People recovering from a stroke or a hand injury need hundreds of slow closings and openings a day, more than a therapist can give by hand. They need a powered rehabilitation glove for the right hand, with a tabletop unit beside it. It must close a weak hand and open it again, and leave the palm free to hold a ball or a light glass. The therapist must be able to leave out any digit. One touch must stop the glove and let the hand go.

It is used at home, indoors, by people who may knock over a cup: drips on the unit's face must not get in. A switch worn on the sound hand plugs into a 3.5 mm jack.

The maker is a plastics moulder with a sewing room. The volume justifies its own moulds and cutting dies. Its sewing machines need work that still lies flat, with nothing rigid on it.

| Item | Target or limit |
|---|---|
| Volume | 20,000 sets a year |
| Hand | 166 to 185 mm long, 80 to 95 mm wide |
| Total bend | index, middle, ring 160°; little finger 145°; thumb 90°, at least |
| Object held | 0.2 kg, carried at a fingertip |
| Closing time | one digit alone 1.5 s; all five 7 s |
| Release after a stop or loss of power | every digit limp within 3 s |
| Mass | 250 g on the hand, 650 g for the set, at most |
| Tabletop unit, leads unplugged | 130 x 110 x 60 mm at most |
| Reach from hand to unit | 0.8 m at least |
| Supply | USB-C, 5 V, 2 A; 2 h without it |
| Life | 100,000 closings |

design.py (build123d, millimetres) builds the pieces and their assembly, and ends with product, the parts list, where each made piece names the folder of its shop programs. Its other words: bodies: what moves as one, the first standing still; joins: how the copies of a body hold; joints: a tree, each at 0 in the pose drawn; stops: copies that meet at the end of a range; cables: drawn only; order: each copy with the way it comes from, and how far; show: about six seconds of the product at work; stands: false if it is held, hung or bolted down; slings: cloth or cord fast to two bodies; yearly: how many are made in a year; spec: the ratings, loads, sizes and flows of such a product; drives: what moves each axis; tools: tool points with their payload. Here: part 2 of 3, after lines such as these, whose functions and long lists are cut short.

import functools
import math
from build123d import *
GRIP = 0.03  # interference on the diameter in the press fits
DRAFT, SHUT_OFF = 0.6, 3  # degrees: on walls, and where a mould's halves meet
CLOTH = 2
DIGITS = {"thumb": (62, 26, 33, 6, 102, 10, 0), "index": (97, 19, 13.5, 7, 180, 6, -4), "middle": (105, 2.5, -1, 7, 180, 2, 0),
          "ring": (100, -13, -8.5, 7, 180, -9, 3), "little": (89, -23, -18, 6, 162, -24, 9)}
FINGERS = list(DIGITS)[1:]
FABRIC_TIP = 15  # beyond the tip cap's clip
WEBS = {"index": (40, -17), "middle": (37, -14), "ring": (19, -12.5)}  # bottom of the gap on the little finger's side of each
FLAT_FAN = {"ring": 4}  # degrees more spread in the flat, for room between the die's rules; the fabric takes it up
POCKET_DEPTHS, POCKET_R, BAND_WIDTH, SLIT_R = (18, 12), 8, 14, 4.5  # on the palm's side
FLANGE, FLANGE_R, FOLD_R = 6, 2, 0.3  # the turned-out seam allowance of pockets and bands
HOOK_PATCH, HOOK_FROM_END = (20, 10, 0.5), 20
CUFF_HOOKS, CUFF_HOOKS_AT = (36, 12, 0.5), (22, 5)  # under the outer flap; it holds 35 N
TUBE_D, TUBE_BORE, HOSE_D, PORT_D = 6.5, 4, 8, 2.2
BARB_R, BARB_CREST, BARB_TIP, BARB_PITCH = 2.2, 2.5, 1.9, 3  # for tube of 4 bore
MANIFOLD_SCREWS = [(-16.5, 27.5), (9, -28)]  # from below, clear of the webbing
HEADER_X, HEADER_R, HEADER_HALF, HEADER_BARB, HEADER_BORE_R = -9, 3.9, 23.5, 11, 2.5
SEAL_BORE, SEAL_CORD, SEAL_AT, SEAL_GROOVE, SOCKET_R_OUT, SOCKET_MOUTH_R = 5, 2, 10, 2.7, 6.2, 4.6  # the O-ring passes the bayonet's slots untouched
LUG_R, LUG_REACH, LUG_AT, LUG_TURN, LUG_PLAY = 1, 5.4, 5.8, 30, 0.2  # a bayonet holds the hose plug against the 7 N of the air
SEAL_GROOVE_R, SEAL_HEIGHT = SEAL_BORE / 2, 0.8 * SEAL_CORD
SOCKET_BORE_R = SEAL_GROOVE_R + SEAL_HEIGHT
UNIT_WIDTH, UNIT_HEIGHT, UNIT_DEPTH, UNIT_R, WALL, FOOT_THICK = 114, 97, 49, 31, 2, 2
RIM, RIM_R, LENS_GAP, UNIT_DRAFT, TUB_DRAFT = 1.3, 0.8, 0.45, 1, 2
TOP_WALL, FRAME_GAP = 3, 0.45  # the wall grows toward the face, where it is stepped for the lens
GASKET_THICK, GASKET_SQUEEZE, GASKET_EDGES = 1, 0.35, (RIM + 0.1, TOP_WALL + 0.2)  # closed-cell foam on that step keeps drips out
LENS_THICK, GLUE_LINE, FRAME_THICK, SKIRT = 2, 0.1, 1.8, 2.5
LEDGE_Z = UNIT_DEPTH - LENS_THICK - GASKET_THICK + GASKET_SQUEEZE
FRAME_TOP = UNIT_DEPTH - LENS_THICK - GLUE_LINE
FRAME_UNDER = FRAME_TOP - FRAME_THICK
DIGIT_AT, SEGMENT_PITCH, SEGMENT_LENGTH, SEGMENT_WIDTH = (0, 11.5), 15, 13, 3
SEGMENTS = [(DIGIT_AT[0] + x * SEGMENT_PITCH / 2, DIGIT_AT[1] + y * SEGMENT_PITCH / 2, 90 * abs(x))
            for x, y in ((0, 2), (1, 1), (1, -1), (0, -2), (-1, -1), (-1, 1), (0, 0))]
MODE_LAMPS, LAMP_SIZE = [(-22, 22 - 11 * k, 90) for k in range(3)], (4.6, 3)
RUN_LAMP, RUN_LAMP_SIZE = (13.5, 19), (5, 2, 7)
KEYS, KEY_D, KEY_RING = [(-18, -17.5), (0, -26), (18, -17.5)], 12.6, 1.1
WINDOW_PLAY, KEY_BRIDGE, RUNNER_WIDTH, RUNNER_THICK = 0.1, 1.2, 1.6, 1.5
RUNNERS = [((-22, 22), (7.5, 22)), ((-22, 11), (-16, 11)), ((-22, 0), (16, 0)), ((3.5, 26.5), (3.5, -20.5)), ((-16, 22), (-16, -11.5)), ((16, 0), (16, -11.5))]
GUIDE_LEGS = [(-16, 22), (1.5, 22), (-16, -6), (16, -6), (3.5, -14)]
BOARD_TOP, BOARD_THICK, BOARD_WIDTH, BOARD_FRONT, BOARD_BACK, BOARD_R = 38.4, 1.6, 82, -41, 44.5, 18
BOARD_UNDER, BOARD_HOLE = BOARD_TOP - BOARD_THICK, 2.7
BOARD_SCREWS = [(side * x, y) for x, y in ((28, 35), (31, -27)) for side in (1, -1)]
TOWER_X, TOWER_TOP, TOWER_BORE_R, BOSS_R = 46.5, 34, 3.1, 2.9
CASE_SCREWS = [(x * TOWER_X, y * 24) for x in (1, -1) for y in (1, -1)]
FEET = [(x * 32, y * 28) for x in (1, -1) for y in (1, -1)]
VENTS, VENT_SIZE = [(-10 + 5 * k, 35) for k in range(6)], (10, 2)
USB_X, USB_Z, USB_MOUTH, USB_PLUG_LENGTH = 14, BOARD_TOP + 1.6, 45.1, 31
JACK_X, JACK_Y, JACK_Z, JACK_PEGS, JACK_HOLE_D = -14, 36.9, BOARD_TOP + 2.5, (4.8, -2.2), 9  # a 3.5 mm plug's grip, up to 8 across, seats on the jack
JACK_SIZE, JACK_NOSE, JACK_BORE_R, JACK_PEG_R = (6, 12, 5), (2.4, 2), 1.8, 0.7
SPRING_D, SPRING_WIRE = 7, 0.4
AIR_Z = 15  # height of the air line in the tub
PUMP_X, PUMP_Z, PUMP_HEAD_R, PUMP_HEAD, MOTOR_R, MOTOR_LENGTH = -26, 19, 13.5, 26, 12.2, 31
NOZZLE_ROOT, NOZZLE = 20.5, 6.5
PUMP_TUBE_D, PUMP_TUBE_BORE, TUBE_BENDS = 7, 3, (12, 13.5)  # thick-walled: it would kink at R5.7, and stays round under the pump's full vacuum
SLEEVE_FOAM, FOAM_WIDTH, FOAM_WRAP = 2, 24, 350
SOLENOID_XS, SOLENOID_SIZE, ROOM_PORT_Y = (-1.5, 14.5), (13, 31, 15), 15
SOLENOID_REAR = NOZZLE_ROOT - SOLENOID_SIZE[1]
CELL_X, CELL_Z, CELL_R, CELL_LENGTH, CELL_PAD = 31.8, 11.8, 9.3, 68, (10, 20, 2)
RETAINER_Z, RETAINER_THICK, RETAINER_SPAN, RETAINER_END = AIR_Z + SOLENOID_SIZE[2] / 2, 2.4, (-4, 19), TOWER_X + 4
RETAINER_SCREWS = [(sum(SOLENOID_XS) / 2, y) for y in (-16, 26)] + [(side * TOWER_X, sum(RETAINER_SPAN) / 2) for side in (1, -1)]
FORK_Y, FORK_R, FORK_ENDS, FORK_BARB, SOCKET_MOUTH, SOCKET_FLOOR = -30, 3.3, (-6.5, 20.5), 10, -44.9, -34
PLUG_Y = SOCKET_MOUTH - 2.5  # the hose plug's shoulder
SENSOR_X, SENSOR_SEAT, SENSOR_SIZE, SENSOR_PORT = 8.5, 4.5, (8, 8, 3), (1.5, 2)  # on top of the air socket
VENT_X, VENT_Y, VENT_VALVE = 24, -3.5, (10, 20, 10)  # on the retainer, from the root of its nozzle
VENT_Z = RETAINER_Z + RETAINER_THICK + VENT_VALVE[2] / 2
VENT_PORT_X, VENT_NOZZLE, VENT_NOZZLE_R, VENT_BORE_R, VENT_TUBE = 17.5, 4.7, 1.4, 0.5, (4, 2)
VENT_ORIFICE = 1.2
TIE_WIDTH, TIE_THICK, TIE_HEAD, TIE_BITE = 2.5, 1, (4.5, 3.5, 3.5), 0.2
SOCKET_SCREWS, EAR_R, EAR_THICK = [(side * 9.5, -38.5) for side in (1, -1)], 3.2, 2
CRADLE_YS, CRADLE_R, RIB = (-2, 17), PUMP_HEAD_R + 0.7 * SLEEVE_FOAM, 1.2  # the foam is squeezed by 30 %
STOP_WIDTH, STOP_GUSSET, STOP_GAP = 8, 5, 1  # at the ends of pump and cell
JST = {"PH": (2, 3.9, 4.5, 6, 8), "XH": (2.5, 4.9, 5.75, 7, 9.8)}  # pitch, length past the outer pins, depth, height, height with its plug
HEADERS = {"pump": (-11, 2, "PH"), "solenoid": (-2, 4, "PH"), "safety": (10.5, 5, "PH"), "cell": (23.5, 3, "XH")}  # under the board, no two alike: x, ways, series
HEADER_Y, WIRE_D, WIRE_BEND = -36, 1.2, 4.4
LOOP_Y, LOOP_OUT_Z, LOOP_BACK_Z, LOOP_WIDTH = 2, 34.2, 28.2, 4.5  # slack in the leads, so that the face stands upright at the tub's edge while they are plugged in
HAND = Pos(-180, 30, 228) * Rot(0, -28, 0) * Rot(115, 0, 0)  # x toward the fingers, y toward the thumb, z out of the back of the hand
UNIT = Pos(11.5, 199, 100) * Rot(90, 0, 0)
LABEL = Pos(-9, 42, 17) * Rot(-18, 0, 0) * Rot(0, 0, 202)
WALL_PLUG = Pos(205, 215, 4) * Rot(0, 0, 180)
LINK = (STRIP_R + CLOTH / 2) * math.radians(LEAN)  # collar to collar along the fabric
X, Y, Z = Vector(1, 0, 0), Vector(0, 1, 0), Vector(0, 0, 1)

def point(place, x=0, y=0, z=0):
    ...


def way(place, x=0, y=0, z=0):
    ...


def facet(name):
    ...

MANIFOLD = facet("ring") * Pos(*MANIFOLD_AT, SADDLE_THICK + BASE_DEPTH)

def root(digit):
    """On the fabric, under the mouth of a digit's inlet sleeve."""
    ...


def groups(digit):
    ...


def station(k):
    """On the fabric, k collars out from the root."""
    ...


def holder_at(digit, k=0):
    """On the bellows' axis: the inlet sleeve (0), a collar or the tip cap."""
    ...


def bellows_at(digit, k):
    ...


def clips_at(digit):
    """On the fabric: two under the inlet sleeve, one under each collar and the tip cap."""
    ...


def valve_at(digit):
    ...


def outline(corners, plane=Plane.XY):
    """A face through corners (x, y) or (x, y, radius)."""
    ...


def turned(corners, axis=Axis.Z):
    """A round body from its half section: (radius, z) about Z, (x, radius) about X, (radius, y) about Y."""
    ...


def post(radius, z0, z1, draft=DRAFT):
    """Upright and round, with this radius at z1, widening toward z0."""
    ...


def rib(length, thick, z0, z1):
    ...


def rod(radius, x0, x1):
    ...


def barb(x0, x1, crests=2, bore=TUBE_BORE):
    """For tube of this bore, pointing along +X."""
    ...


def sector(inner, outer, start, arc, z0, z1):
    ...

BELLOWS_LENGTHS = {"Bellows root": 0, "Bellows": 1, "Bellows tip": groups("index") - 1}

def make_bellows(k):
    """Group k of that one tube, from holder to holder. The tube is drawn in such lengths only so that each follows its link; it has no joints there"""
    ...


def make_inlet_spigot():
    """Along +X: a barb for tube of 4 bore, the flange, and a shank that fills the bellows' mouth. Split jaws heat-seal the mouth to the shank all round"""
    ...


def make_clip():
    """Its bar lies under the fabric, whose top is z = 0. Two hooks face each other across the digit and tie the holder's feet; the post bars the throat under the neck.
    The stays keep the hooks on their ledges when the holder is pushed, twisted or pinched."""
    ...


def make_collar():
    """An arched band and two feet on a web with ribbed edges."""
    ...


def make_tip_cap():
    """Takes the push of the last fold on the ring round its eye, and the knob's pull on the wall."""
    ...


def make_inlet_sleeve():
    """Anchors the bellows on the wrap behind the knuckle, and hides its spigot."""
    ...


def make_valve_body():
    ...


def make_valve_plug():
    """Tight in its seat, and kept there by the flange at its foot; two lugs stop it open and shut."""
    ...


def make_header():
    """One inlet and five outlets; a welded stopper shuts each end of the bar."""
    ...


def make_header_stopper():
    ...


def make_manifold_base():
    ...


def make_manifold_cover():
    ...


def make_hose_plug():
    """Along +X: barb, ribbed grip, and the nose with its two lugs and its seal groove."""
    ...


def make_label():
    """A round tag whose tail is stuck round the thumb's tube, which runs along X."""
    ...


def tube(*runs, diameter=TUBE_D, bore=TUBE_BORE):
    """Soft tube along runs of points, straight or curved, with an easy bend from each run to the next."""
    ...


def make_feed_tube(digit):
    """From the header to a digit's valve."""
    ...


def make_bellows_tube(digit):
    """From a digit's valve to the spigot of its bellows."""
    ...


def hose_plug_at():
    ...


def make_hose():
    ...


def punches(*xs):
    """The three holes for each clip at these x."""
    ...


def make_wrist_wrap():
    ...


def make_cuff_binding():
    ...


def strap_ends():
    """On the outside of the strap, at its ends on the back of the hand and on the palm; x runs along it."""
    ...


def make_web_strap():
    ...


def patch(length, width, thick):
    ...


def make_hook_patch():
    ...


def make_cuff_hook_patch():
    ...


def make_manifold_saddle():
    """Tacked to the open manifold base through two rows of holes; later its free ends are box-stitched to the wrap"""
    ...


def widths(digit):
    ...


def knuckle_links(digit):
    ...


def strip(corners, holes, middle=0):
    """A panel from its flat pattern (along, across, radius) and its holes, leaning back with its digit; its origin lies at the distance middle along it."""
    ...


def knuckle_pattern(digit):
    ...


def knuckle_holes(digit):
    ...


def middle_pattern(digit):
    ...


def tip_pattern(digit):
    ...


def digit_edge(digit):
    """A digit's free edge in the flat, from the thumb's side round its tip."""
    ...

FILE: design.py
def back_pattern():
    """The blank of the four fingers, laid out web to web: corners and holes."""
    web = lambda rear, front: Pos(*front) * Rot(0, 0, math.degrees(math.atan2(front[1] - rear[1], front[0] - rear[0])))
    edge, cuff, holes, place = [], [], [], Pos()
    for digit in FINGERS:
        knuckle = knuckle_pattern(digit)
        if edge:
            place *= Rot(0, 0, -FLAT_FAN.get(digit, 0)) * web(*knuckle[:2]).inverse()
        laid = lambda corners: [(*tuple(point(place, x, y))[:2], *rest) for x, y, *rest in corners]
        edge = edge[:-1] + laid(digit_edge(digit))
        cuff += laid(knuckle[-1:] if cuff else [knuckle[0], knuckle[-1]])
        holes += laid(punches(*((k + 1) * LINK for k in range(groups(digit)))))
        if digit in WEBS:
            place *= web(knuckle[-1], knuckle[-2])
    return edge + cuff[::-1], holes


SECTION_HOLES = punches(-LINK, 0, LINK)


def make_knuckle_panel(digit):
    return strip(knuckle_pattern(digit), knuckle_holes(digit), knuckle_links(digit) * LINK / 2)


def make_middle_panel(digit):
    return strip(middle_pattern(digit), SECTION_HOLES)


def make_tip_panel(digit):
    return strip(tip_pattern(digit), SECTION_HOLES)


POCKET_LENGTH = 2 * LINK + FABRIC_TIP


def pocket_plan(digit, z, inset, past):
    half = widths(digit)[1] / 2 - inset
    with BuildSketch(Plane.XY.offset(z)) as plan:
        with Locations((POCKET_LENGTH - inset - half, 0)):
            Circle(half)
            Rectangle(POCKET_LENGTH - inset - half + past, 2 * half, align=(Align.MAX, Align.CENTER))
    return plan.sketch


def pocket_form(digit, inset=0, past=0):
    """The cup for a fingertip on its flange, from the mouth at x = 0; the seam lies in z = 0."""
    mouth, tip = POCKET_DEPTHS
    slope, land = (tip - mouth) / POCKET_LENGTH, CLOTH - inset
    with BuildPart() as form:
        extrude(pocket_plan(digit, -past, FLANGE - land, past), amount=mouth + 5 + past)
        split(bisect_by=Plane((0, 0, mouth - inset), z_dir=(-slope, 0, 1)), keep=Keep.BOTTOM)
        fillet(form.faces().sort_by(Axis.Z)[-1].edges().sort_by(Axis.X)[1:], POCKET_R - inset)
        extrude(pocket_plan(digit, -past, inset, past), amount=land + past)
        fold, edge = form.edges().filter_by(GeomType.CIRCLE).filter_by_position(Axis.Z, land - 0.01, land + 0.01).sort_by(SortBy.RADIUS)
        fillet(fold, FOLD_R + inset)
        fillet(edge, max(land - FOLD_R, FOLD_R))
    return form.part


def make_pocket(digit):
    """Its flange lies flat on the panel, edge on edge, and is zigzagged to it before any holder is on."""
    with BuildPart() as pocket:
        add(pocket_form(digit))
        add(pocket_form(digit, CLOTH, 1), mode=Mode.SUBTRACT)
    return pocket.part


def make_band(digit):
    """The pocket's mouth, on the same seam; a finger's is parted from the pocket by the slit at its crease."""
    half, depth = widths(digit)[1] / 2, POCKET_DEPTHS[0]
    inner, outer = half - FLANGE, half - FLANGE + CLOTH
    with BuildPart() as band:
        side = [(outer, depth, POCKET_R), (outer, CLOTH, FLANGE_R), (half, CLOTH), (half, 0), (inner, 0, FLANGE_R + CLOTH), (inner, depth - CLOTH, POCKET_R - CLOTH)]
        extrude(outline(side + [(-c[0], *c[1:]) for c in side[::-1]], Plane.YZ), amount=BAND_WIDTH, dir=-X)
        if digit in FINGERS:
            with Locations((0, 0, depth)):
                Cylinder(SLIT_R, 3 * CLOTH, mode=Mode.SUBTRACT)
    return band.part


def pocket_at(digit):
    return root(digit) * station(groups(digit) - 2 + POCKET_LENGTH / 2 / LINK) * Pos(-POCKET_LENGTH / 2, 0, 0.6 - CLOTH) * Rot(180, 0, 0)


def band_at(digit):
    return root(digit) * station(groups(digit) - 2 - (BAND_WIDTH / 2 + 0.3) / LINK) * Pos(BAND_WIDTH / 2, 0, 0.1 - CLOTH) * Rot(180, 0, 0)


# ---------------------------------------------------------------- pump unit
def unit_plan(z, inset=0):
    with BuildSketch(Plane.XY.offset(z)) as plan:
        RectangleRounded(UNIT_WIDTH - 2 * inset, UNIT_HEIGHT - 2 * inset, UNIT_R - inset)
    return plan.sketch


def tub_block():
    with BuildPart() as block:
        extrude(unit_plan(UNIT_DEPTH), amount=UNIT_DEPTH, dir=-Z, taper=TUB_DRAFT)
        fillet(block.edges().group_by(Axis.Z)[0], 2 * WALL)
    return block.part


def tub_room():
    """The tub's inside, with the step for the lens."""
    with BuildPart() as room:
        extrude(unit_plan(UNIT_DEPTH, TOP_WALL), amount=UNIT_DEPTH - WALL, dir=-Z, taper=UNIT_DRAFT)
        fillet(room.edges().group_by(Axis.Z)[0], WALL)
        extrude(unit_plan(UNIT_DEPTH, RIM), amount=UNIT_DEPTH - LEDGE_Z, dir=-Z, taper=UNIT_DRAFT)
    return room.part


def wall_openings(side):
    """Through the wall of the keys (-1): the hose plug. Through the other (1): a USB-C plug and a 3.5 mm jack plug."""
    with BuildPart() as openings:
        with BuildSketch(Plane.XZ.offset(-side * (UNIT_HEIGHT / 2 - TOP_WALL - 1.5))):
            if side < 0:
                with Locations((0, AIR_Z)):
                    Circle(LUG_REACH + 0.4)
            else:
                with Locations((USB_X, USB_Z)):
                    RectangleRounded(12.6, 6.8, 2.5)
                with Locations((JACK_X, JACK_Z)):
                    Circle(JACK_HOLE_D / 2)
        extrude(amount=30, dir=(0, side, 0), taper=-UNIT_DRAFT)
    return openings.part


def end_stop(top):
    """A rib across X with two gussets behind it, toward +Y."""
    with BuildPart() as stop:
        add(rib(STOP_WIDTH, RIB, WALL, top))
        with Locations(*[Pos(side * STOP_WIDTH / 3, STOP_GUSSET / 2) * Rot(0, 0, 90) for side in (1, -1)]):
            add(rib(STOP_GUSSET, RIB, WALL, top))
    return stop.part


def make_housing():
    solenoid_under, middle = AIR_Z - SOLENOID_SIZE[2] / 2, sum(SOLENOID_XS) / 2
    with BuildPart() as housing:
        add(tub_block())
        fillet(housing.edges().group_by(Axis.Z)[-1], RIM_R)
        add(tub_room(), mode=Mode.SUBTRACT)
        add([wall_openings(side) for side in (1, -1)], mode=Mode.SUBTRACT)
        # cradles of the pump, the solenoid valves and the cell
        with Locations(*[(PUMP_X, y) for y in CRADLE_YS]):
            add(rib(27, RIB, WALL, PUMP_Z - 8))
        with Locations((PUMP_X, 0, PUMP_Z)):
            Cylinder(CRADLE_R, 50, rotation=(90, 0, 0), mode=Mode.SUBTRACT)
        with Locations(*[(middle, y) for y in CRADLE_YS]):
            add(rib(31.5, RIB, WALL, solenoid_under + 2.5))
        with Locations(*[(x, 0, AIR_Z) for x in SOLENOID_XS]):
            Box(SOLENOID_SIZE[0] + 0.2, 50, SOLENOID_SIZE[2], mode=Mode.SUBTRACT)
        with Locations(*[(CELL_X, y) for y in (-27, -8, 8, 27)]):
            add(rib(15, RIB, WALL, CELL_Z - 4.5))
        with Locations((CELL_X, 0, CELL_Z)):
            Cylinder(CELL_R, CELL_LENGTH, rotation=(90, 0, 0), mode=Mode.SUBTRACT)
        for x, front, length, top in ((CELL_X, CELL_LENGTH / 2, CELL_LENGTH, CELL_Z - 4), (PUMP_X, NOZZLE_ROOT, PUMP_HEAD + MOTOR_LENGTH, PUMP_Z - 8.5)):
            with Locations(Pos(x, front + STOP_GAP), Pos(x, front - length - STOP_GAP) * Rot(0, 0, 180)):
                add(end_stop(top))
        # bosses and screw towers
        for places, top in ((RETAINER_SCREWS, RETAINER_Z), (SOCKET_SCREWS, AIR_Z - EAR_THICK / 2)):
            with Locations(*places):
                add(post(BOSS_R, WALL, top))
                add(turned([(0, WALL), (1.05, WALL), (1.15, top - 0.5), (1.5, top), (0, top)]), mode=Mode.SUBTRACT)
        with Locations(*CASE_SCREWS):
            add(post(TOWER_BORE_R + 1.3, WALL, TOWER_TOP + 1))
        with Locations(*[(x + math.copysign(4.8, x), y) for x, y in CASE_SCREWS]):
            add(rib(4.4, RIB - 0.2, WALL, TOWER_TOP - 2))
        with Locations(*CASE_SCREWS):
            add(post(TOWER_BORE_R, 0, TOWER_TOP - 2), mode=Mode.SUBTRACT)
            add(post(BOSS_R + 0.25, TOWER_TOP + 1, TOWER_TOP, 10), mode=Mode.SUBTRACT)
            Cylinder(1.6, 3 * TOWER_TOP, mode=Mode.SUBTRACT)
        with BuildSketch():
            with Locations(*VENTS):
                SlotOverall(*VENT_SIZE, rotation=90)
        extrude(amount=WALL, mode=Mode.SUBTRACT)
    return housing.part


def segment_plan(grow=0):
    half, tip = SEGMENT_WIDTH / 2 + grow, SEGMENT_LENGTH / 2 + grow * math.sqrt(2)
    return outline([(-tip, 0), (half - tip, -half), (tip - half, -half), (tip, 0), (tip - half, half), (half - tip, half)])


def lamp_plan(grow=0):
    with BuildSketch() as plan:
        RectangleRounded(LAMP_SIZE[0] + 2 * grow, LAMP_SIZE[1] + 2 * grow, 0.7 + grow)
    return plan.sketch


def lit(places, z):
    return [Pos(x, y, z) * Rot(0, 0, turn) for x, y, turn in places]


def windows():
    return (segment_plan, SEGMENTS), (lamp_plan, MODE_LAMPS)


def key_rings(z, grow=0):
    """Three bridges hold the middle of each key."""
    with BuildSketch(Plane.XY.offset(z)) as rings:
        with Locations(*KEYS):
            Circle(KEY_D / 2 + grow)
            Circle(KEY_D / 2 - KEY_RING - grow, mode=Mode.SUBTRACT)
            with PolarLocations(KEY_D / 2, 3, start_angle=-90):
                Rectangle(4 * KEY_RING, KEY_BRIDGE + 2 * (WINDOW_PLAY - grow), mode=Mode.SUBTRACT)
    return rings.sketch


def runners(grow=0):
    width = RUNNER_WIDTH + 2 * grow
    with BuildSketch(Plane.XY.offset(FRAME_UNDER)) as plan:
        for (x0, y0), (x1, y1) in RUNNERS:
            with Locations(((x0 + x1) / 2, (y0 + y1) / 2)):
                Rectangle(abs(x1 - x0) + width, abs(y1 - y0) + width)
    return plan.sketch

def make_top_frame():
    """The black mask behind the lens. It carries the board, and each lamp has a window and a well of its own."""
    well = FRAME_UNDER - BOARD_TOP - 0.2
    with BuildPart() as frame:
        extrude(unit_plan(FRAME_TOP, TOP_WALL + FRAME_GAP), amount=FRAME_THICK + SKIRT, dir=-Z, taper=UNIT_DRAFT)
        extrude(unit_plan(FRAME_UNDER, TOP_WALL + FRAME_GAP + 1.4), amount=SKIRT + 1, dir=-Z, taper=-UNIT_DRAFT, mode=Mode.SUBTRACT)
        with Locations((0, UNIT_HEIGHT / 2, FRAME_UNDER)):
            Box(44, 14, SKIRT + 1, align=(Align.CENTER, Align.CENTER, Align.MAX), mode=Mode.SUBTRACT)  # room for the sockets
        for plan, places in windows():
            extrude([p * plan(RIB + WINDOW_PLAY).face() for p in lit(places, FRAME_UNDER)], amount=well, dir=-Z, taper=DRAFT)
        for plan, places in windows():
            extrude([p * plan(WINDOW_PLAY).face() for p in lit(places, FRAME_TOP)], amount=FRAME_THICK + well, dir=-Z, taper=-DRAFT, mode=Mode.SUBTRACT)
        for (x0, y0), (x1, y1) in RUNNERS:
            with Locations(Pos((x0 + x1) / 2, (y0 + y1) / 2) * Rot(0, 0, 90 * (x0 == x1))):
                add(rib(math.dist((x0, y0), (x1, y1)), RUNNER_WIDTH + 4 * WINDOW_PLAY, BOARD_TOP, FRAME_UNDER), mode=Mode.SUBTRACT)
        extrude(key_rings(FRAME_UNDER, WINDOW_PLAY), amount=FRAME_THICK, dir=Z, mode=Mode.SUBTRACT)
        with Locations((*RUN_LAMP, FRAME_UNDER)):
            Box(RUN_LAMP_SIZE[0] + 0.6, RUN_LAMP_SIZE[1] + 0.6, 2 * FRAME_THICK, mode=Mode.SUBTRACT)
        with Locations(*KEYS):
            add(turned([(SPRING_D / 2 + r, FRAME_UNDER - z) for r, z in ((0.1, 0), (0.3, 1.5), (1.3, 1.5), (1.4, 0))]))  # seat of the touch spring
        for places, foot, radius, pilot in ((CASE_SCREWS, TOWER_TOP, BOSS_R, 1.15), (BOARD_SCREWS, BOARD_TOP, 2.2, 0.85)):
            with Locations(*places):
                add(post(radius, FRAME_UNDER, foot))
                add(turned([(0, foot), (pilot + 0.3, foot), (pilot + 0.05, foot + 0.5), (pilot - 0.06, FRAME_UNDER + 0.5), (0, FRAME_UNDER + 0.5)]), mode=Mode.SUBTRACT)
    return frame.part


def make_lens():
    """One smooth plate of lightly smoked polycarbonate, taped to the frame; its rim laps the gasket on the tub's step."""
    with BuildPart() as lens:
        extrude(unit_plan(0, RIM + LENS_GAP), amount=LENS_THICK, taper=UNIT_DRAFT)
    return lens.part


def make_lens_gasket():
    """One unbroken ring, adhesive below, laid in from its liner."""
    with BuildPart() as gasket:
        extrude(unit_plan(0, GASKET_EDGES[0]), amount=GASKET_THICK)
        extrude(unit_plan(0, GASKET_EDGES[1]), amount=GASKET_THICK, mode=Mode.SUBTRACT)
    return gasket.part


def make_light_guide():
    under = FRAME_UNDER - RUNNER_THICK
    with BuildPart() as guide:
        extrude(runners(), amount=RUNNER_THICK, dir=-Z)
        with BuildSketch(Plane.XY.offset(under)):
            with Locations(*KEYS):
                Circle(KEY_D / 2 - KEY_RING + RUNNER_WIDTH)
        extrude(amount=RUNNER_THICK)
        with Locations(*[(x, y, FRAME_UNDER) for x, y in KEYS]):
            Cylinder(KEY_D / 2 - KEY_RING, 2 * RUNNER_THICK, mode=Mode.SUBTRACT)
        extrude(key_rings(FRAME_UNDER), amount=FRAME_THICK, dir=Z)
        for plan, places in windows():
            extrude([p * plan().face() for p in lit(places, FRAME_UNDER)], amount=FRAME_THICK, dir=Z, taper=DRAFT)
        with Locations(*GUIDE_LEGS):
            add(post(RUNNER_WIDTH / 2 - 0.1, under, BOARD_TOP + WINDOW_PLAY))
    return guide.part


def make_board():
    with BuildPart() as board:
        with BuildSketch():
            with Locations((0, (BOARD_FRONT + BOARD_BACK) / 2)):
                RectangleRounded(BOARD_WIDTH, BOARD_BACK - BOARD_FRONT, BOARD_R)
            with Locations(*BOARD_SCREWS):
                Circle(BOARD_HOLE / 2, mode=Mode.SUBTRACT)
            with Locations(*[(JACK_X, JACK_Y + peg) for peg in JACK_PEGS]):
                Circle(0.75, mode=Mode.SUBTRACT)
        extrude(amount=BOARD_THICK)
    return board.part


def make_touch_spring():
    with BuildPart() as spring:
        with BuildSketch():
            Circle(SPRING_D / 2)
            Circle(SPRING_D / 2 - SPRING_WIRE, mode=Mode.SUBTRACT)
        extrude(amount=FRAME_UNDER - BOARD_TOP)
    return spring.part


def socket_bores():
    """The air socket's passages, by the way that their pins draw: the plug's bore, the two barbs, the cross bar."""
    lead_in = PLUG_Y + LUG_AT + LUG_R + 2 * LUG_PLAY
    mouth = turned([(0, SOCKET_MOUTH), (SOCKET_MOUTH_R + 0.05, SOCKET_MOUTH), (SOCKET_MOUTH_R, lead_in), (SOCKET_BORE_R + 0.03, lead_in + 1.1),
                    (SOCKET_BORE_R - 0.03, SOCKET_FLOOR), (1.2, SOCKET_FLOOR), (1.2, FORK_Y), (0, FORK_Y)], Axis.Y)
    barbs = [Pos(x, FORK_Y) * Rot(0, 0, 90) * rod(PORT_D / 2, 0, FORK_BARB) for x in SOLENOID_XS]
    bar = Pos(0, FORK_Y) * turned([(FORK_ENDS[0], 0), (FORK_ENDS[0], 1.9), (FORK_ENDS[1] - 1.6, 1.6), (FORK_ENDS[1] - 1.6, 0)], Axis.X)
    return mouth, barbs, bar


def bayonet_slot():
    """For the upper lug: in from the mouth, then across to the middle."""
    side, turn, middle = LUG_R + LUG_PLAY, math.radians(LUG_TURN), PLUG_Y + LUG_AT
    far = LUG_REACH * math.sin(turn) + side
    with BuildPart() as slot:
        extrude(outline([(far, SOCKET_MOUTH), (far, middle + side, 0.5), (-side, middle + side, 1), (-side, middle - side, 1), (side, middle - side), (side, SOCKET_MOUTH)]), amount=SOCKET_R_OUT, dir=Z)
        with Locations((side, SOCKET_MOUTH, SOCKET_R_OUT / 2)):
            Box(SOCKET_R_OUT, middle + side - SOCKET_MOUTH, SOCKET_R_OUT, align=(Align.MIN, Align.MIN, Align.MIN))  # takes the feather edge off its far side
    return slot.part


def socket_taps():
    """The bores in the air socket's top, for the sensor and to the vent valve."""
    radius, length = SENSOR_PORT
    seat = turned([(0, 0), (VENT_BORE_R, 0), (VENT_BORE_R, SENSOR_SEAT - length), (radius + 0.05, SENSOR_SEAT - length), (radius + 0.05, SENSOR_SEAT), (0, SENSOR_SEAT)])
    return [Pos(SENSOR_X, FORK_Y) * seat, Pos(VENT_PORT_X, FORK_Y) * post(VENT_BORE_R, FORK_R + VENT_NOZZLE, 0, draft=0)]


def make_air_socket():
    """Takes the hose plug, and forks to both solenoid valves, the relief valve, the vent valve and the pressure sensor."""
    mouth, barbs, bar = socket_bores()
    with BuildPart() as socket:
        add(turned([(0, SOCKET_MOUTH), (SOCKET_R_OUT, SOCKET_MOUTH), (SOCKET_R_OUT, SOCKET_FLOOR + 1.2), (FORK_R - 0.5, SOCKET_FLOOR + 1.6), (FORK_R - 0.5, FORK_Y), (0, FORK_Y)], Axis.Y))
        with Locations((0, FORK_Y)):
            add(rod(FORK_R, *FORK_ENDS))
        with Locations(*[Pos(x, FORK_Y) * Rot(0, 0, 90) for x in SOLENOID_XS]):
            add(barb(0, FORK_BARB))
        with BuildSketch():
            with Locations((0, SOCKET_SCREWS[0][1])):
                SlotCenterToCenter(2 * SOCKET_SCREWS[0][0], 2 * EAR_R)
            with Locations(*SOCKET_SCREWS):
                Circle(1.6, mode=Mode.SUBTRACT)
        extrude(amount=EAR_THICK / 2, both=True)
        for x, radius, top in ((SENSOR_X, FORK_R - 0.4, SENSOR_SEAT), (VENT_PORT_X, VENT_NOZZLE_R, FORK_R + VENT_NOZZLE)):
            with Locations((x, FORK_Y)):
                add(post(radius, 0, top))
        add([mouth, *barbs, bar, *socket_taps()], mode=Mode.SUBTRACT)
        with Locations(Pos(), Rot(0, 180, 0)):
            add(bayonet_slot(), mode=Mode.SUBTRACT)
    return socket.part


def make_retainer():
    """A bridge that holds pump, solenoid valves and cell down in their cradles; the vent valve is taped between two ribs on top."""
    rear, front = RETAINER_SPAN
    (middle, first), (_, second) = RETAINER_SCREWS[:2]
    with BuildPart() as retainer:
        with BuildSketch(Plane.XY.offset(RETAINER_Z)):
            with Locations((0, (rear + front) / 2)):
                RectangleRounded(2 * RETAINER_END, front - rear, 3)
            with Locations((middle, (first + second) / 2)):
                SlotCenterToCenter(second - first, 8, rotation=90)
            with Locations(*RETAINER_SCREWS):
                Circle(1.6, mode=Mode.SUBTRACT)
            with Locations(*[(x, ROOM_PORT_Y) for x in SOLENOID_XS]):
                Circle(BARB_CREST + 0.2, mode=Mode.SUBTRACT)
        extrude(amount=RETAINER_THICK)
        add(retainer_hoop(CRADLE_R + RETAINER_THICK) & (Pos(PUMP_X, (rear + front) / 2) * rib(40, front - rear - 0.3, RETAINER_Z, RETAINER_Z + CRADLE_R)))
        add(retainer_hoop(CRADLE_R), mode=Mode.SUBTRACT)
        with Locations(*[Pos(VENT_X + side * (VENT_VALVE[0] + RIB + 0.3) / 2, VENT_Y + 7) * Rot(0, 0, 90) for side in (1, -1)]):
            add(rib(12, RIB, RETAINER_Z + RETAINER_THICK, VENT_Z))
    return retainer.part


def retainer_hoop(radius):
    with BuildPart() as hoop:
        with Locations((PUMP_X, 0, PUMP_Z)):
            Cylinder(radius, UNIT_HEIGHT, rotation=(90, 0, 0))
    return hoop.part


def make_pump_foam():
    with BuildPart() as foam:
        add(sector(PUMP_HEAD_R, PUMP_HEAD_R + SLEEVE_FOAM, 0, FOAM_WRAP, 0, FOAM_WIDTH))
    return foam.part


def make_cell_pad():
    return patch(*CELL_PAD)


# ---------------------------------------------------------------- bought units
def make_pump():
    """Along +X, from the root of its two nozzles: inlet below, outlet above."""
    with BuildPart() as pump:
        back = -PUMP_HEAD - MOTOR_LENGTH
        add(turned([(0, 0), (0, PUMP_HEAD_R, 1), (-PUMP_HEAD, PUMP_HEAD_R), (-PUMP_HEAD, MOTOR_R), (back, MOTOR_R, 1), (back, 3), (back - 1.5, 3), (back - 1.5, 0)], Axis.X))
        with Locations(*[(0, 0, side * (PUMP_Z - AIR_Z)) for side in (1, -1)]):
            add(barb(0, NOZZLE, 1, PUMP_TUBE_BORE))
            add(rod(PORT_D / 2, -5, NOZZLE), mode=Mode.SUBTRACT)
        with Locations(*[(back - 1, side * 8, 0) for side in (1, -1)]):
            Box(2, 0.5, 2.5)
    return pump.part


def make_solenoid_valve():
    """Along +X, from the root of the pump's port; the glove's port at the far end, the room's port on top."""
    width, length, height = SOLENOID_SIZE
    with BuildPart() as valve:
        Box(length, width, height, align=(Align.MAX, Align.CENTER, Align.CENTER))
        with Locations(*[(-length + 10, side * width / 2, 0) for side in (1, -1)]):
            Box(16, 2, height - 3, mode=Mode.SUBTRACT)
        add(barb(0, NOZZLE, 1, PUMP_TUBE_BORE))
        with Locations(Pos(-length, 0) * Rot(0, 0, 180), Pos(ROOM_PORT_Y - NOZZLE_ROOT, 0, height / 2) * Rot(0, -90, 0)):
            add(barb(0, NOZZLE, 1))
            add(rod(PORT_D / 2, -3, NOZZLE), mode=Mode.SUBTRACT)
        add(rod(PORT_D / 2, -length, NOZZLE), mode=Mode.SUBTRACT)
    return valve.part


def make_vent_valve():
    """Along +X, from the root of its nozzle; drawn shut, as it is while the pump works."""
    width, length, height = VENT_VALVE
    with BuildPart() as valve:
        Box(length, width, height, align=(Align.MAX, Align.CENTER, Align.CENTER))
        add(rod(VENT_NOZZLE_R, 0, VENT_NOZZLE))
        add(rod(VENT_ORIFICE / 2, -3, VENT_NOZZLE), mode=Mode.SUBTRACT)
    return valve.part


def make_pressure_sensor():
    radius, length = SENSOR_PORT
    with BuildPart() as sensor:
        Box(*SENSOR_SIZE, align=(Align.CENTER, Align.CENTER, Align.MIN))
        Cylinder(radius, length, align=(Align.CENTER, Align.CENTER, Align.MAX))
        Cylinder(VENT_BORE_R, length, align=(Align.CENTER, Align.CENTER, Align.MAX), mode=Mode.SUBTRACT)
    return sensor.part


def make_cable_tie():
    """Drawn tight round a tube that runs along Y, with its head on top."""
    inner = PUMP_TUBE_D / 2 - TIE_BITE
    with BuildPart() as tie:
        add(turned([(r, side * TIE_WIDTH / 2) for r, side in ((inner, -1), (inner + TIE_THICK, -1), (inner + TIE_THICK, 1), (inner, 1))], Axis.Y))
        with Locations((0, 0, PUMP_TUBE_D / 2)):
            Box(*TIE_HEAD, align=(Align.CENTER, Align.CENTER, Align.MIN))
    return tie.part


def make_run_lamp():
    with BuildPart() as lamp:
        Box(*RUN_LAMP_SIZE, align=(Align.CENTER, Align.CENTER, Align.MIN))
    return lamp.part


def make_silencer():
    with BuildPart() as silencer:
        add(turned([(BARB_CREST - GRIP, 0), (3.8, 0), (3.8, 9, 1), (0, 9), (0, 7), (BARB_CREST - GRIP, 7)]))
    return silencer.part


def make_relief_valve():
    with BuildPart() as valve:
        add(turned([(-3.3, 1.1), (-3.3, 1.6), (-3, 1.8), (0, 1.84), (0, 3.3), (3.2, 3.3), (3.2, 0), (1.5, 0), (1.5, 1.1)], Axis.X))
    return valve.part


def make_cell():
    with BuildPart() as cell:
        add(turned([(0, 0), (CELL_R, 0, 0.8), (CELL_R, CELL_LENGTH, 0.8), (0, CELL_LENGTH)]))
    return cell.part


def make_pump_tube(k):
    """From the pump's inlet (0) or outlet (1) round to its solenoid valve."""
    start, radius, z = NOZZLE_ROOT + 0.4, TUBE_BENDS[k], AIR_Z + 2 * k * (PUMP_Z - AIR_Z)
    far, end = NOZZLE_ROOT + NOZZLE + radius, SOLENOID_XS[k]
    over = [(PUMP_X + radius + 4, far, z)] * k  # the pressure tube passes over the suction tube before it comes down
    with BuildPart() as part:
        with BuildLine() as path:
            FilletPolyline((PUMP_X, start, z), (PUMP_X, far, z), *over, (end, far, AIR_Z), (end, start, AIR_Z), radius=radius)
        with BuildSketch(Plane((PUMP_X, start, z), z_dir=Y)):
            Circle(PUMP_TUBE_D / 2)
            Circle(PUMP_TUBE_BORE / 2, mode=Mode.SUBTRACT)
        sweep(path=path.wire())
    return part.part


def make_vent_tube():
    root, tip = AIR_Z + FORK_R + 0.4, AIR_Z + FORK_R + VENT_NOZZLE
    start, end = Vector(VENT_PORT_X, FORK_Y, VENT_Z), Vector(VENT_X, VENT_Y - VENT_NOZZLE, VENT_Z)
    over = [start + (end - start).normalized() * (VENT_Z - tip + k) for k in (0, 1)]
    return tube([(VENT_PORT_X, FORK_Y, root), (VENT_PORT_X, FORK_Y, tip)], over, [end, (VENT_X, VENT_Y - 0.4, VENT_Z)], diameter=VENT_TUBE[0], bore=VENT_TUBE[1])


def make_socket_tube():
    with BuildPart() as part:
        add(turned([(r, y) for r, y in ((TUBE_BORE / 2, FORK_Y + FORK_R + 0.4), (TUBE_D / 2, FORK_Y + FORK_R + 0.4), (TUBE_D / 2, SOLENOID_REAR - 0.4), (TUBE_BORE / 2, SOLENOID_REAR - 0.4))], Axis.Y))
    return part.part


def connector(lead):
    """Length, depth and height of a lead's JST socket, and its height with the plug."""
    _, ways, series = HEADERS[lead]
    pitch, ends, *rest = JST[series]
    return pitch * (ways - 1) + ends, *rest


def make_lead_socket(lead):
    """With the keyway in its front wall."""
    length, depth, height, _ = connector(lead)
    with BuildPart() as socket:
        Box(length, depth, height, align=(Align.CENTER, Align.CENTER, Align.MAX))
        with Locations((0, 0, -1.5)):
            Box(length - 1, depth - 1, height, align=(Align.CENTER, Align.CENTER, Align.MAX), mode=Mode.SUBTRACT)
        with Locations((0, depth / 2 - 0.25, -2.5)):
            Box(1.2, 1, height, align=(Align.CENTER, Align.CENTER, Align.MAX), mode=Mode.SUBTRACT)
    return socket.part


def make_lead_plug(lead):
    length, depth, _, drop = connector(lead)
    with BuildPart() as plug:
        with Locations((0, 0, -1.5)):
            Box(length - 1 + GRIP, depth - 1 + GRIP, drop - 1.5, align=(Align.CENTER, Align.CENTER, Align.MAX))
        with Locations((0, depth / 2 - 0.35, -2.7)):
            Box(1, 0.6, drop - 2.7, align=(Align.CENTER, Align.CENTER, Align.MAX))
    return plug.part


def make_usb_socket():
    """USB-C receptacle with its mouth, 8.34 x 2.56, at y = 0."""
    with BuildPart() as socket:
        with BuildSketch(Plane.XZ):
            SlotOverall(8.94, 3.2)
        extrude(amount=6.8)
        with BuildSketch(Plane.XZ):
            SlotOverall(8.34, 2.56)
        extrude(amount=6.2, mode=Mode.SUBTRACT)
    return socket.part


def make_jack():
    """Along +Y, from the middle of its body: the nose with its mouth toward the wall, and two pegs into the board."""
    _, length, height = JACK_SIZE
    radius, nose = JACK_NOSE
    front = length / 2 + nose
    with BuildPart() as jack:
        Box(*JACK_SIZE)
        add(turned([(0, length / 2 - 1), (radius, length / 2 - 1), (radius, front), (0, front)], Axis.Y))
        with Locations(*[(0, peg, -height / 2) for peg in JACK_PEGS]):
            Cylinder(JACK_PEG_R, BOARD_THICK, align=(Align.CENTER, Align.CENTER, Align.MAX))
        add(turned([(0, -front), (JACK_BORE_R, -front), (JACK_BORE_R, front + 1), (0, front + 1)], Axis.Y), mode=Mode.SUBTRACT)
    return jack.part


def make_usb_plug():
    with BuildPart() as plug:
        with BuildSketch(Plane.XZ):
            SlotOverall(8.34 + GRIP, 2.56 + GRIP)
        extrude(amount=6.1)
        with BuildSketch(Plane.XZ):
            RectangleRounded(10.4, 6.2, 2.6)
        extrude(amount=-18)
        ribs = [p for k in range(4) for y in [19 + 2.6 * k] for p in ((3 - 0.2 * k, y), (2.2 - 0.1 * k, y), (2.2 - 0.1 * k, y + 1), (2.9 - 0.2 * k, y + 1))]
        add(turned([(0, 18), (3, 18), *ribs, (2.1, USB_PLUG_LENGTH), (0, USB_PLUG_LENGTH)], Axis.Y))
    return plug.part


def make_wall_plug():
    """USB-A plug for the 5 V adapter."""
    with BuildPart() as plug:
        with BuildSketch(Plane.YZ):
            RectangleRounded(15, 8, 2)
        extrude(amount=22)
        with BuildSketch(Plane.YZ.offset(22)):
            Rectangle(12, 4.5)
        extrude(amount=12)
    return plug.part


def make_screw(d, length):
    with BuildPart() as screw:
        add(turned([(0, -length), (0.1 * d, -length), (d / 2, 0.8 * d - length), (d / 2, 0), (0.95 * d, 0), (0.95 * d, 0.48 * d), (0.62 * d, 0.83 * d), (0, 0.83 * d)]))
        with Locations((0, 0, 0.83 * d)):
            with PolarLocations(0, 2, angular_range=180):
                Box(0.9 * d, 0.2 * d, d, mode=Mode.SUBTRACT)
    return screw.part


def make_seal():
    with BuildPart() as seal:
        Torus(SEAL_GROOVE_R + SEAL_CORD / 2, SEAL_CORD / 2)
    return seal.part


def make_foot():
    with BuildPart() as foot:
        Cone(4.2, 5, FOOT_THICK, align=(Align.CENTER, Align.CENTER, Align.MAX))
    return foot.part


if __name__ == "__main__":
    flip, along_y = Rot(180, 0, 0), Rot(0, 0, 90)
    bellows_root, bellows, bellows_tip = (make_bellows(k) for k in BELLOWS_LENGTHS.values())
    collar, cap, sleeve, spigot, clip = make_collar(), make_tip_cap(), make_inlet_sleeve(), make_inlet_spigot(), make_clip()
    valve_body, valve_plug = make_valve_body(), make_valve_plug()
    middle_panel, tip_panel, pocket, band = make_middle_panel("index"), make_tip_panel("index"), make_pocket("index"), make_band("index")
    small_screw, screw, hooks, stopper, foot = make_screw(2.2, 6.5), make_screw(2.9, 9.5), make_hook_patch(), make_header_stopper(), make_foot()
    solenoid, socket_tube, tie, spring = make_solenoid_valve(), make_socket_tube(), make_cable_tie(), make_touch_spring()
    knuckle = {digit: HAND * root(digit) * station(knuckle_links(digit) / 2) for digit in DIGITS}
    leads = {lead: UNIT * Pos(x, HEADER_Y, BOARD_UNDER) for lead, (x, *_) in HEADERS.items()}
    assembly = Compound(children=[
        HAND * make_wrist_wrap(),  # Wrist wrap-1
        HAND * make_cuff_binding(),  # Cuff binding-1
        HAND * make_web_strap(),  # Web strap-1
        *[HAND * end * Pos(HOOK_FROM_END, 0, -CLOTH - HOOK_PATCH[2]) * hooks for end in strap_ends()],  # Hook patch
        HAND * facet("outer flap") * Pos(*CUFF_HOOKS_AT, -CLOTH - CUFF_HOOKS[2]) * make_cuff_hook_patch(),  # Cuff hook patch-1
        HAND * make_manifold_saddle(),  # Manifold saddle-1
        knuckle["thumb"] * make_knuckle_panel("thumb"),  # Thumb gusset-1
        knuckle["index"] * make_knuckle_panel("index"),  # Index knuckle panel-1
        knuckle["middle"] * make_knuckle_panel("middle"),  # Middle knuckle panel-1
        knuckle["ring"] * make_knuckle_panel("ring"),  # Ring knuckle panel-1
        knuckle["little"] * make_knuckle_panel("little"),  # Little knuckle panel-1
        HAND * root("thumb") * station(groups("thumb") - 3) * make_middle_panel("thumb"),  # Thumb panel-1
        HAND * root("thumb") * station(groups("thumb") - 1) * make_tip_panel("thumb"),  # Thumb tip panel-1
        HAND * pocket_at("thumb") * make_pocket("thumb"),  # Thumb pocket-1
        HAND * band_at("thumb") * make_band("thumb"),  # Thumb band-1
        *[HAND * root(digit) * station(groups(digit) - 3) * middle_panel for digit in FINGERS],  # Finger panel
        *[HAND * root(digit) * station(groups(digit) - 1) * tip_panel for digit in FINGERS],  # Finger tip panel
        *[HAND * pocket_at(digit) * pocket for digit in FINGERS],  # Finger pocket
        *[HAND * band_at(digit) * band for digit in FINGERS],  # Finger band
        *[HAND * holder_at(digit) * sleeve for digit in DIGITS],  # Inlet sleeve
        *[HAND * bellows_at(digit, 0) * spigot for digit in DIGITS],  # Inlet spigot
        *[HAND * bellows_at(digit, 0) * bellows_root for digit in DIGITS],  # Bellows root
        *[HAND * bellows_at(digit, k) * bellows for digit in DIGITS for k in range(1, groups(digit) - 1)],  # Bellows
        *[HAND * bellows_at(digit, groups(digit) - 1) * bellows_tip for digit in DIGITS],  # Bellows tip
        *[HAND * holder_at(digit, k) * collar for digit in DIGITS for k in range(1, groups(digit))],  # Collar
        *[HAND * holder_at(digit, groups(digit)) * cap for digit in DIGITS],  # Tip cap
        *[HAND * place * clip for digit in DIGITS for place in clips_at(digit)],  # Holder clip
        *[HAND * valve_at(digit) * valve_body for digit in DIGITS],  # Valve body
        *[HAND * valve_at(digit) * valve_plug for digit in DIGITS],  # Valve plug
        HAND * make_feed_tube("thumb"),  # Thumb feed tube-1
        HAND * make_feed_tube("index"),  # Index feed tube-1
        HAND * make_feed_tube("middle"),  # Middle feed tube-1
        HAND * make_feed_tube("ring"),  # Ring feed tube-1
        HAND * make_feed_tube("little"),  # Little feed tube-1
        HAND * make_bellows_tube("thumb"),  # Thumb tube-1
        HAND * make_bellows_tube("index"),  # Index tube-1
        HAND * make_bellows_tube("middle"),  # Middle tube-1
        HAND * make_bellows_tube("ring"),  # Ring tube-1
        HAND * make_bellows_tube("little"),  # Little tube-1
        HAND * LABEL * make_label(),  # Label-1
        HAND * MANIFOLD * make_manifold_base(),  # Manifold base-1
        HAND * MANIFOLD * make_manifold_cover(),  # Manifold cover-1
        HAND * MANIFOLD * Pos(HEADER_X, 0) * make_header(),  # Header-1
        *[HAND * MANIFOLD * Pos(HEADER_X, side * HEADER_HALF) * Rot(-90 * side, 0, 0) * stopper for side in (1, -1)],  # Header stopper
        *[HAND * MANIFOLD * Pos(x, y, -2) * flip * small_screw for x, y in MANIFOLD_SCREWS],  # Manifold screw
        make_hose(),  # Hose-1
        hose_plug_at() * make_hose_plug(),  # Hose plug-1
        hose_plug_at() * Pos(SEAL_AT, 0) * Rot(0, 90, 0) * make_seal(),  # Plug seal-1
        UNIT * make_housing(),  # Housing-1
        UNIT * make_top_frame(),  # Top frame-1
        UNIT * Pos(0, 0, UNIT_DEPTH - LENS_THICK) * make_lens(),  # Lens-1
        UNIT * Pos(0, 0, LEDGE_Z) * make_lens_gasket(),  # Lens gasket-1
        UNIT * make_light_guide(),  # Light guide-1
        UNIT * Pos(*RUN_LAMP, BOARD_TOP) * make_run_lamp(),  # Run lamp-1
        UNIT * Pos(0, 0, BOARD_UNDER) * make_board(),  # Board-1
        *[UNIT * Pos(x, y, BOARD_TOP) * spring for x, y in KEYS],  # Touch spring
        *[UNIT * Pos(x, y, BOARD_UNDER) * flip * small_screw for x, y in BOARD_SCREWS],  # Board screw
        UNIT * Pos(USB_X, USB_MOUTH, USB_Z) * make_usb_socket(),  # USB socket-1
        UNIT * Pos(USB_X, USB_MOUTH, USB_Z) * make_usb_plug(),  # USB plug-1
        UNIT * Pos(JACK_X, JACK_Y, JACK_Z) * make_jack(),  # Jack-1
        WALL_PLUG * make_wall_plug(),  # Adapter plug-1
        leads["pump"] * make_lead_socket("pump"),  # Pump socket-1
        leads["pump"] * make_lead_plug("pump"),  # Pump plug-1
        leads["solenoid"] * make_lead_socket("solenoid"),  # Solenoid socket-1
        leads["solenoid"] * make_lead_plug("solenoid"),  # Solenoid plug-1
        leads["safety"] * make_lead_socket("safety"),  # Safety socket-1
        leads["safety"] * make_lead_plug("safety"),  # Safety plug-1
        leads["cell"] * make_lead_socket("cell"),  # Cell socket-1
        leads["cell"] * make_lead_plug("cell"),  # Cell plug-1
        UNIT * Pos(PUMP_X, NOZZLE_ROOT, PUMP_Z) * along_y * make_pump(),  # Pump-1
        UNIT * Pos(PUMP_X, NOZZLE_ROOT - 1, PUMP_Z) * Rot(90, 0, 0) * Rot(0, 0, 180) * make_pump_foam(),  # Pump foam-1
        *[UNIT * Pos(x, NOZZLE_ROOT, AIR_Z) * along_y * solenoid for x in SOLENOID_XS],  # Solenoid valve
        UNIT * Pos(SOLENOID_XS[1], ROOM_PORT_Y, RETAINER_Z + RETAINER_THICK + 0.2) * make_silencer(),  # Silencer-1
        UNIT * make_pump_tube(0),  # Suction tube-1
        UNIT * make_pump_tube(1),  # Pressure tube-1
        *[UNIT * Pos(x, NOZZLE_ROOT + 2, z) * tie for x, z in ((PUMP_X, 2 * PUMP_Z - AIR_Z), (SOLENOID_XS[1], AIR_Z))],  # Cable tie
        *[UNIT * Pos(x, 0, AIR_Z) * socket_tube for x in SOLENOID_XS],  # Socket tube
        UNIT * Pos(0, 0, AIR_Z) * make_air_socket(),  # Air socket-1
        UNIT * Pos(FORK_ENDS[0], FORK_Y, AIR_Z) * Rot(0, 0, 180) * make_relief_valve(),  # Relief valve-1
        UNIT * Pos(SENSOR_X, FORK_Y, AIR_Z + SENSOR_SEAT) * make_pressure_sensor(),  # Pressure sensor-1
        UNIT * Pos(VENT_X, VENT_Y, VENT_Z) * Rot(0, 0, -90) * make_vent_valve(),  # Vent valve-1
        UNIT * make_vent_tube(),  # Vent tube-1
        UNIT * Pos(CELL_X, CELL_LENGTH / 2, CELL_Z) * Rot(90, 0, 0) * make_cell(),  # Cell-1
        UNIT * Pos(CELL_X, sum(RETAINER_SPAN) / 2, RETAINER_Z - CELL_PAD[2]) * make_cell_pad(),  # Cell pad-1
        UNIT * make_retainer(),  # Retainer-1
        *[UNIT * Pos(x, y, RETAINER_Z + RETAINER_THICK) * screw for x, y in RETAINER_SCREWS],  # Retainer screw
        *[UNIT * Pos(x, y, AIR_Z + EAR_THICK / 2) * screw for x, y in SOCKET_SCREWS],  # Socket screw

        *[UNIT * Pos(x, y, TOWER_TOP - 2) * flip * screw for x, y in CASE_SCREWS],  # Housing screw
        *[UNIT * Pos(x, y) * foot for x, y in FEET],  # Foot
    ])


# ---------------------------------------------------------------- the product
YEARLY, RELIEF_BAR = 20000, 1.3
BLACK, WHITE, ORANGE, ORANGE_CLOTH, BLACK_CLOTH = "black plastic", "white plastic", "#ff9a2a plastic", "#ff9416 fabric", "black fabric"
DARK_THREAD = "#f07410 plastic"
MADE = {
    "Wrist wrap": ("fabric", BLACK_CLOTH), "Cuff binding": ("fabric", "dark grey fabric"), "Web strap": ("fabric", ORANGE_CLOTH), "Hook patch": ("fabric", BLACK_CLOTH),
    "Cuff hook patch": ("fabric", BLACK_CLOTH), "Manifold saddle": ("fabric", BLACK_CLOTH), "Thumb gusset": ("fabric", BLACK_CLOTH), **{f"{digit.title()} knuckle panel": ("fabric", ORANGE_CLOTH) for digit in FINGERS},
    **{name: ("fabric", ORANGE_CLOTH) for name in ("Thumb panel", "Thumb tip panel", "Thumb pocket", "Thumb band", "Finger panel", "Finger tip panel", "Finger pocket", "Finger band")},
    **dict.fromkeys(BELLOWS_LENGTHS, ("LDPE", BLACK)), "Inlet spigot": ("HDPE", BLACK), "Holder clip": ("acetal (POM)", BLACK),
    "Collar": ("PP", BLACK), "Tip cap": ("PP", BLACK), "Inlet sleeve": ("PP", BLACK), "Label": ("PET", WHITE),
    "Header": ("PP", BLACK), "Header stopper": ("PP", BLACK), "Manifold base": ("ABS", BLACK), "Manifold cover": ("ABS", BLACK), "Hose plug": ("acetal (POM)", WHITE),
    "Housing": ("ABS", ORANGE), "Top frame": ("ABS", BLACK), "Lens": ("PC", "#909090 clear"), "Light guide": ("PC", WHITE),
    "Board": ("FR4", "green"), "Touch spring": ("spring steel", "nickel"), "Air socket": ("ABS", WHITE),
    "Retainer": ("ABS", BLACK), "Pump foam": ("foam", "dark grey foam"), "Cell pad": ("foam", "dark grey foam"), "Lens gasket": ("foam", "black foam")}
pieces = {name: {"folder": name.lower().replace(" ", "_"), "material": material, "finish": finish} for name, (material, finish) in MADE.items()}
for name in (*BELLOWS_LENGTHS, "Label"):
    pieces[name]["flexible"] = True
soft_tube = {"bought": f"silicone vacuum tube {PUMP_TUBE_BORE} x {PUMP_TUBE_D}, 60 Shore A", "material": "silicone", "finish": WHITE, "tube": PUMP_TUBE_D}
branch_tube = {"bought": f"soft polyurethane tube {TUBE_BORE} x {TUBE_D}", "material": "TPU", "finish": BLACK, "tube": TUBE_D}
pieces.update({f"{digit.title()} {kind}": branch_tube for digit in DIGITS for kind in ("feed tube", "tube")})
pieces.update({"Suction tube": soft_tube, "Pressure tube": soft_tube, "Socket tube": branch_tube})
stopcock = {"bought": f"three-way plastic stopcock with barbs for tube of {TUBE_BORE} bore, 3 bar, outlet open to the room when shut", "material": "acetal (POM)", "finish": WHITE}
pieces.update({"Valve body": {**stopcock, "grams": 1.1}, "Valve plug": {**stopcock, "grams": 1.4}})
pieces.update({name: {"bought": "TAPPING 2.2x6.5"} for name in ("Manifold screw", "Board screw")})
pieces.update({name: {"bought": "TAPPING 2.9x9.5"} for name in ("Retainer screw", "Socket screw", "Housing screw")})
pieces.update({
    "Hose": {"bought": f"silicone hose {TUBE_BORE} x {HOSE_D}", "material": "silicone", "finish": "black rubber", "tube": HOSE_D},
    "Plug seal": {"bought": f"ORING {SEAL_BORE}x{SEAL_CORD}", "material": "rubber NBR"}, "Foot": {"bought": f"FOOT 10x{FOOT_THICK}"},
    "Vent tube": {"bought": f"silicone tube {VENT_TUBE[1]} x {VENT_TUBE[0]}", "material": "silicone", "finish": WHITE, "tube": VENT_TUBE[0]},
    "Cable tie": {"bought": f"cable tie {TIE_WIDTH} x 100, cropped", "material": "PA6", "finish": BLACK, "grams": 0.1},
    "Pump": {"bought": "diaphragm air pump with 370 motor and suppression capacitor, 5 V 4.5 W, 2.5 L/min free, +140 / -60 kPa at no flow", "material": "ABS", "finish": "steel", "grams": 65},
    "Solenoid valve": {"bought": "3/2 solenoid air valve 5 V 0.45 W, -80 to +150 kPa, at rest open from its common port to its top port", "material": "acetal (POM)", "finish": "zinc steel", "grams": 16},
    "Vent valve": {"bought": f"2/2 solenoid air valve, normally open, {VENT_ORIFICE} mm orifice, 5 V 0.3 W, -80 to +150 kPa", "material": "steel", "finish": "zinc steel", "grams": 6},
    "Pressure sensor": {"bought": "amplified pressure sensor with leads, -100 to +200 kPa, 3.3 V", "material": "ABS", "finish": BLACK, "grams": 0.8},
    "Run lamp": {"bought": "green rectangular LED 2 x 5, 2.1 V 20 mA", "material": "PC", "finish": "#a6e22e plastic", "grams": 0.2},
    "Silencer": {"bought": "sintered push-on air silencer 4 mm", "material": "HDPE", "finish": WHITE, "grams": 0.3},
    "Relief valve": {"bought": "cartridge relief valve 130 kPa", "material": "ABS", "finish": "grey plastic", "grams": 0.5},
    "Cell": {"bought": "18650 lithium-ion cell pack 3.6 V 3.35 Ah with protection circuit and thermistor", "material": "steel", "finish": "blue plastic", "grams": 48},
    "USB socket": {"bought": "USB-C receptacle, 6 pins, 3 A", "material": "stainless steel 304", "finish": "steel", "grams": 0.6},
    "Jack": {"bought": "3.5 mm jack socket for the board, with two pegs", "material": "PA6", "finish": BLACK, "grams": 0.5},
    "USB plug": {"bought": "USB-C plug of a 5 V 2 A lead", "material": "PVC", "finish": WHITE, "grams": 3},
    "Adapter plug": {"bought": "USB-A plug of a 5 V 2 A lead", "material": "PVC", "finish": WHITE, "grams": 6},
    **{f"{lead.title()} {half}": {"bought": f"JST {series} {ways}-way {kind}, {3 if series == 'XH' else 2} A", "material": "PA6", "finish": WHITE, "grams": 0.2}
       for lead, (_, ways, series) in HEADERS.items() for half, kind in (("socket", "board socket"), ("plug", "keyed plug"))}})


def in_hand(place, *at):
    return point(HAND * place, *at)


def step(copies, direction, travel=30):
    return {"put": [copies] if isinstance(copies, str) else copies, "from": direction, "travel": travel}


def numbered(name, count):
    return [f"{name}-{k + 1}" for k in range(count)]


def cord(d, finish, places):
    """Through places (body, location), along the x of each."""
    return {"d": d, "finish": finish, "through": [[body, place.position, way(place, 1)] for body, place in places]}


def pin_x(lead, k):
    x, ways, series = HEADERS[lead]
    return x + (k - (ways - 1) / 2) * JST[series][0]


def wire(colour, lead, k, *route, d=WIRE_D):
    """Inside the unit: from its load through points (x, y, z, direction), and up into its plug."""
    x, z = pin_x(lead, k), BOARD_UNDER - connector(lead)[-1]
    points = *route, (x, HEADER_Y + WIRE_BEND, z - WIRE_BEND, -Y), (x, HEADER_Y, z, Z)
    return {"d": d, "finish": f"{colour} plastic", "through": [["hand", point(UNIT, *at), way(UNIT, *direction)] for *at, direction in points]}


def lane(lead, k):
    return pin_x(lead, k), HEADER_Y + 14, LOOP_BACK_Z, -Y


def slack(lead, k, y=LOOP_Y):
    """Out and back in a loop."""
    x = pin_x(lead, k)
    return (x - LOOP_WIDTH, y, LOOP_OUT_Z, Y), (x, y, LOOP_BACK_Z, -Y), lane(lead, k)


bodies, joints, drives, joins, slings, stops, tools, flows, cables = {"hand": []}, [], [], [], [], [], [], [], []
panels_on, pockets_on, actuators_on, plumbing = [], [], [], []
LONG, UP = way(HAND, 1), way(HAND * MANIFOLD, 0, 0, 1)
folds_before = 0
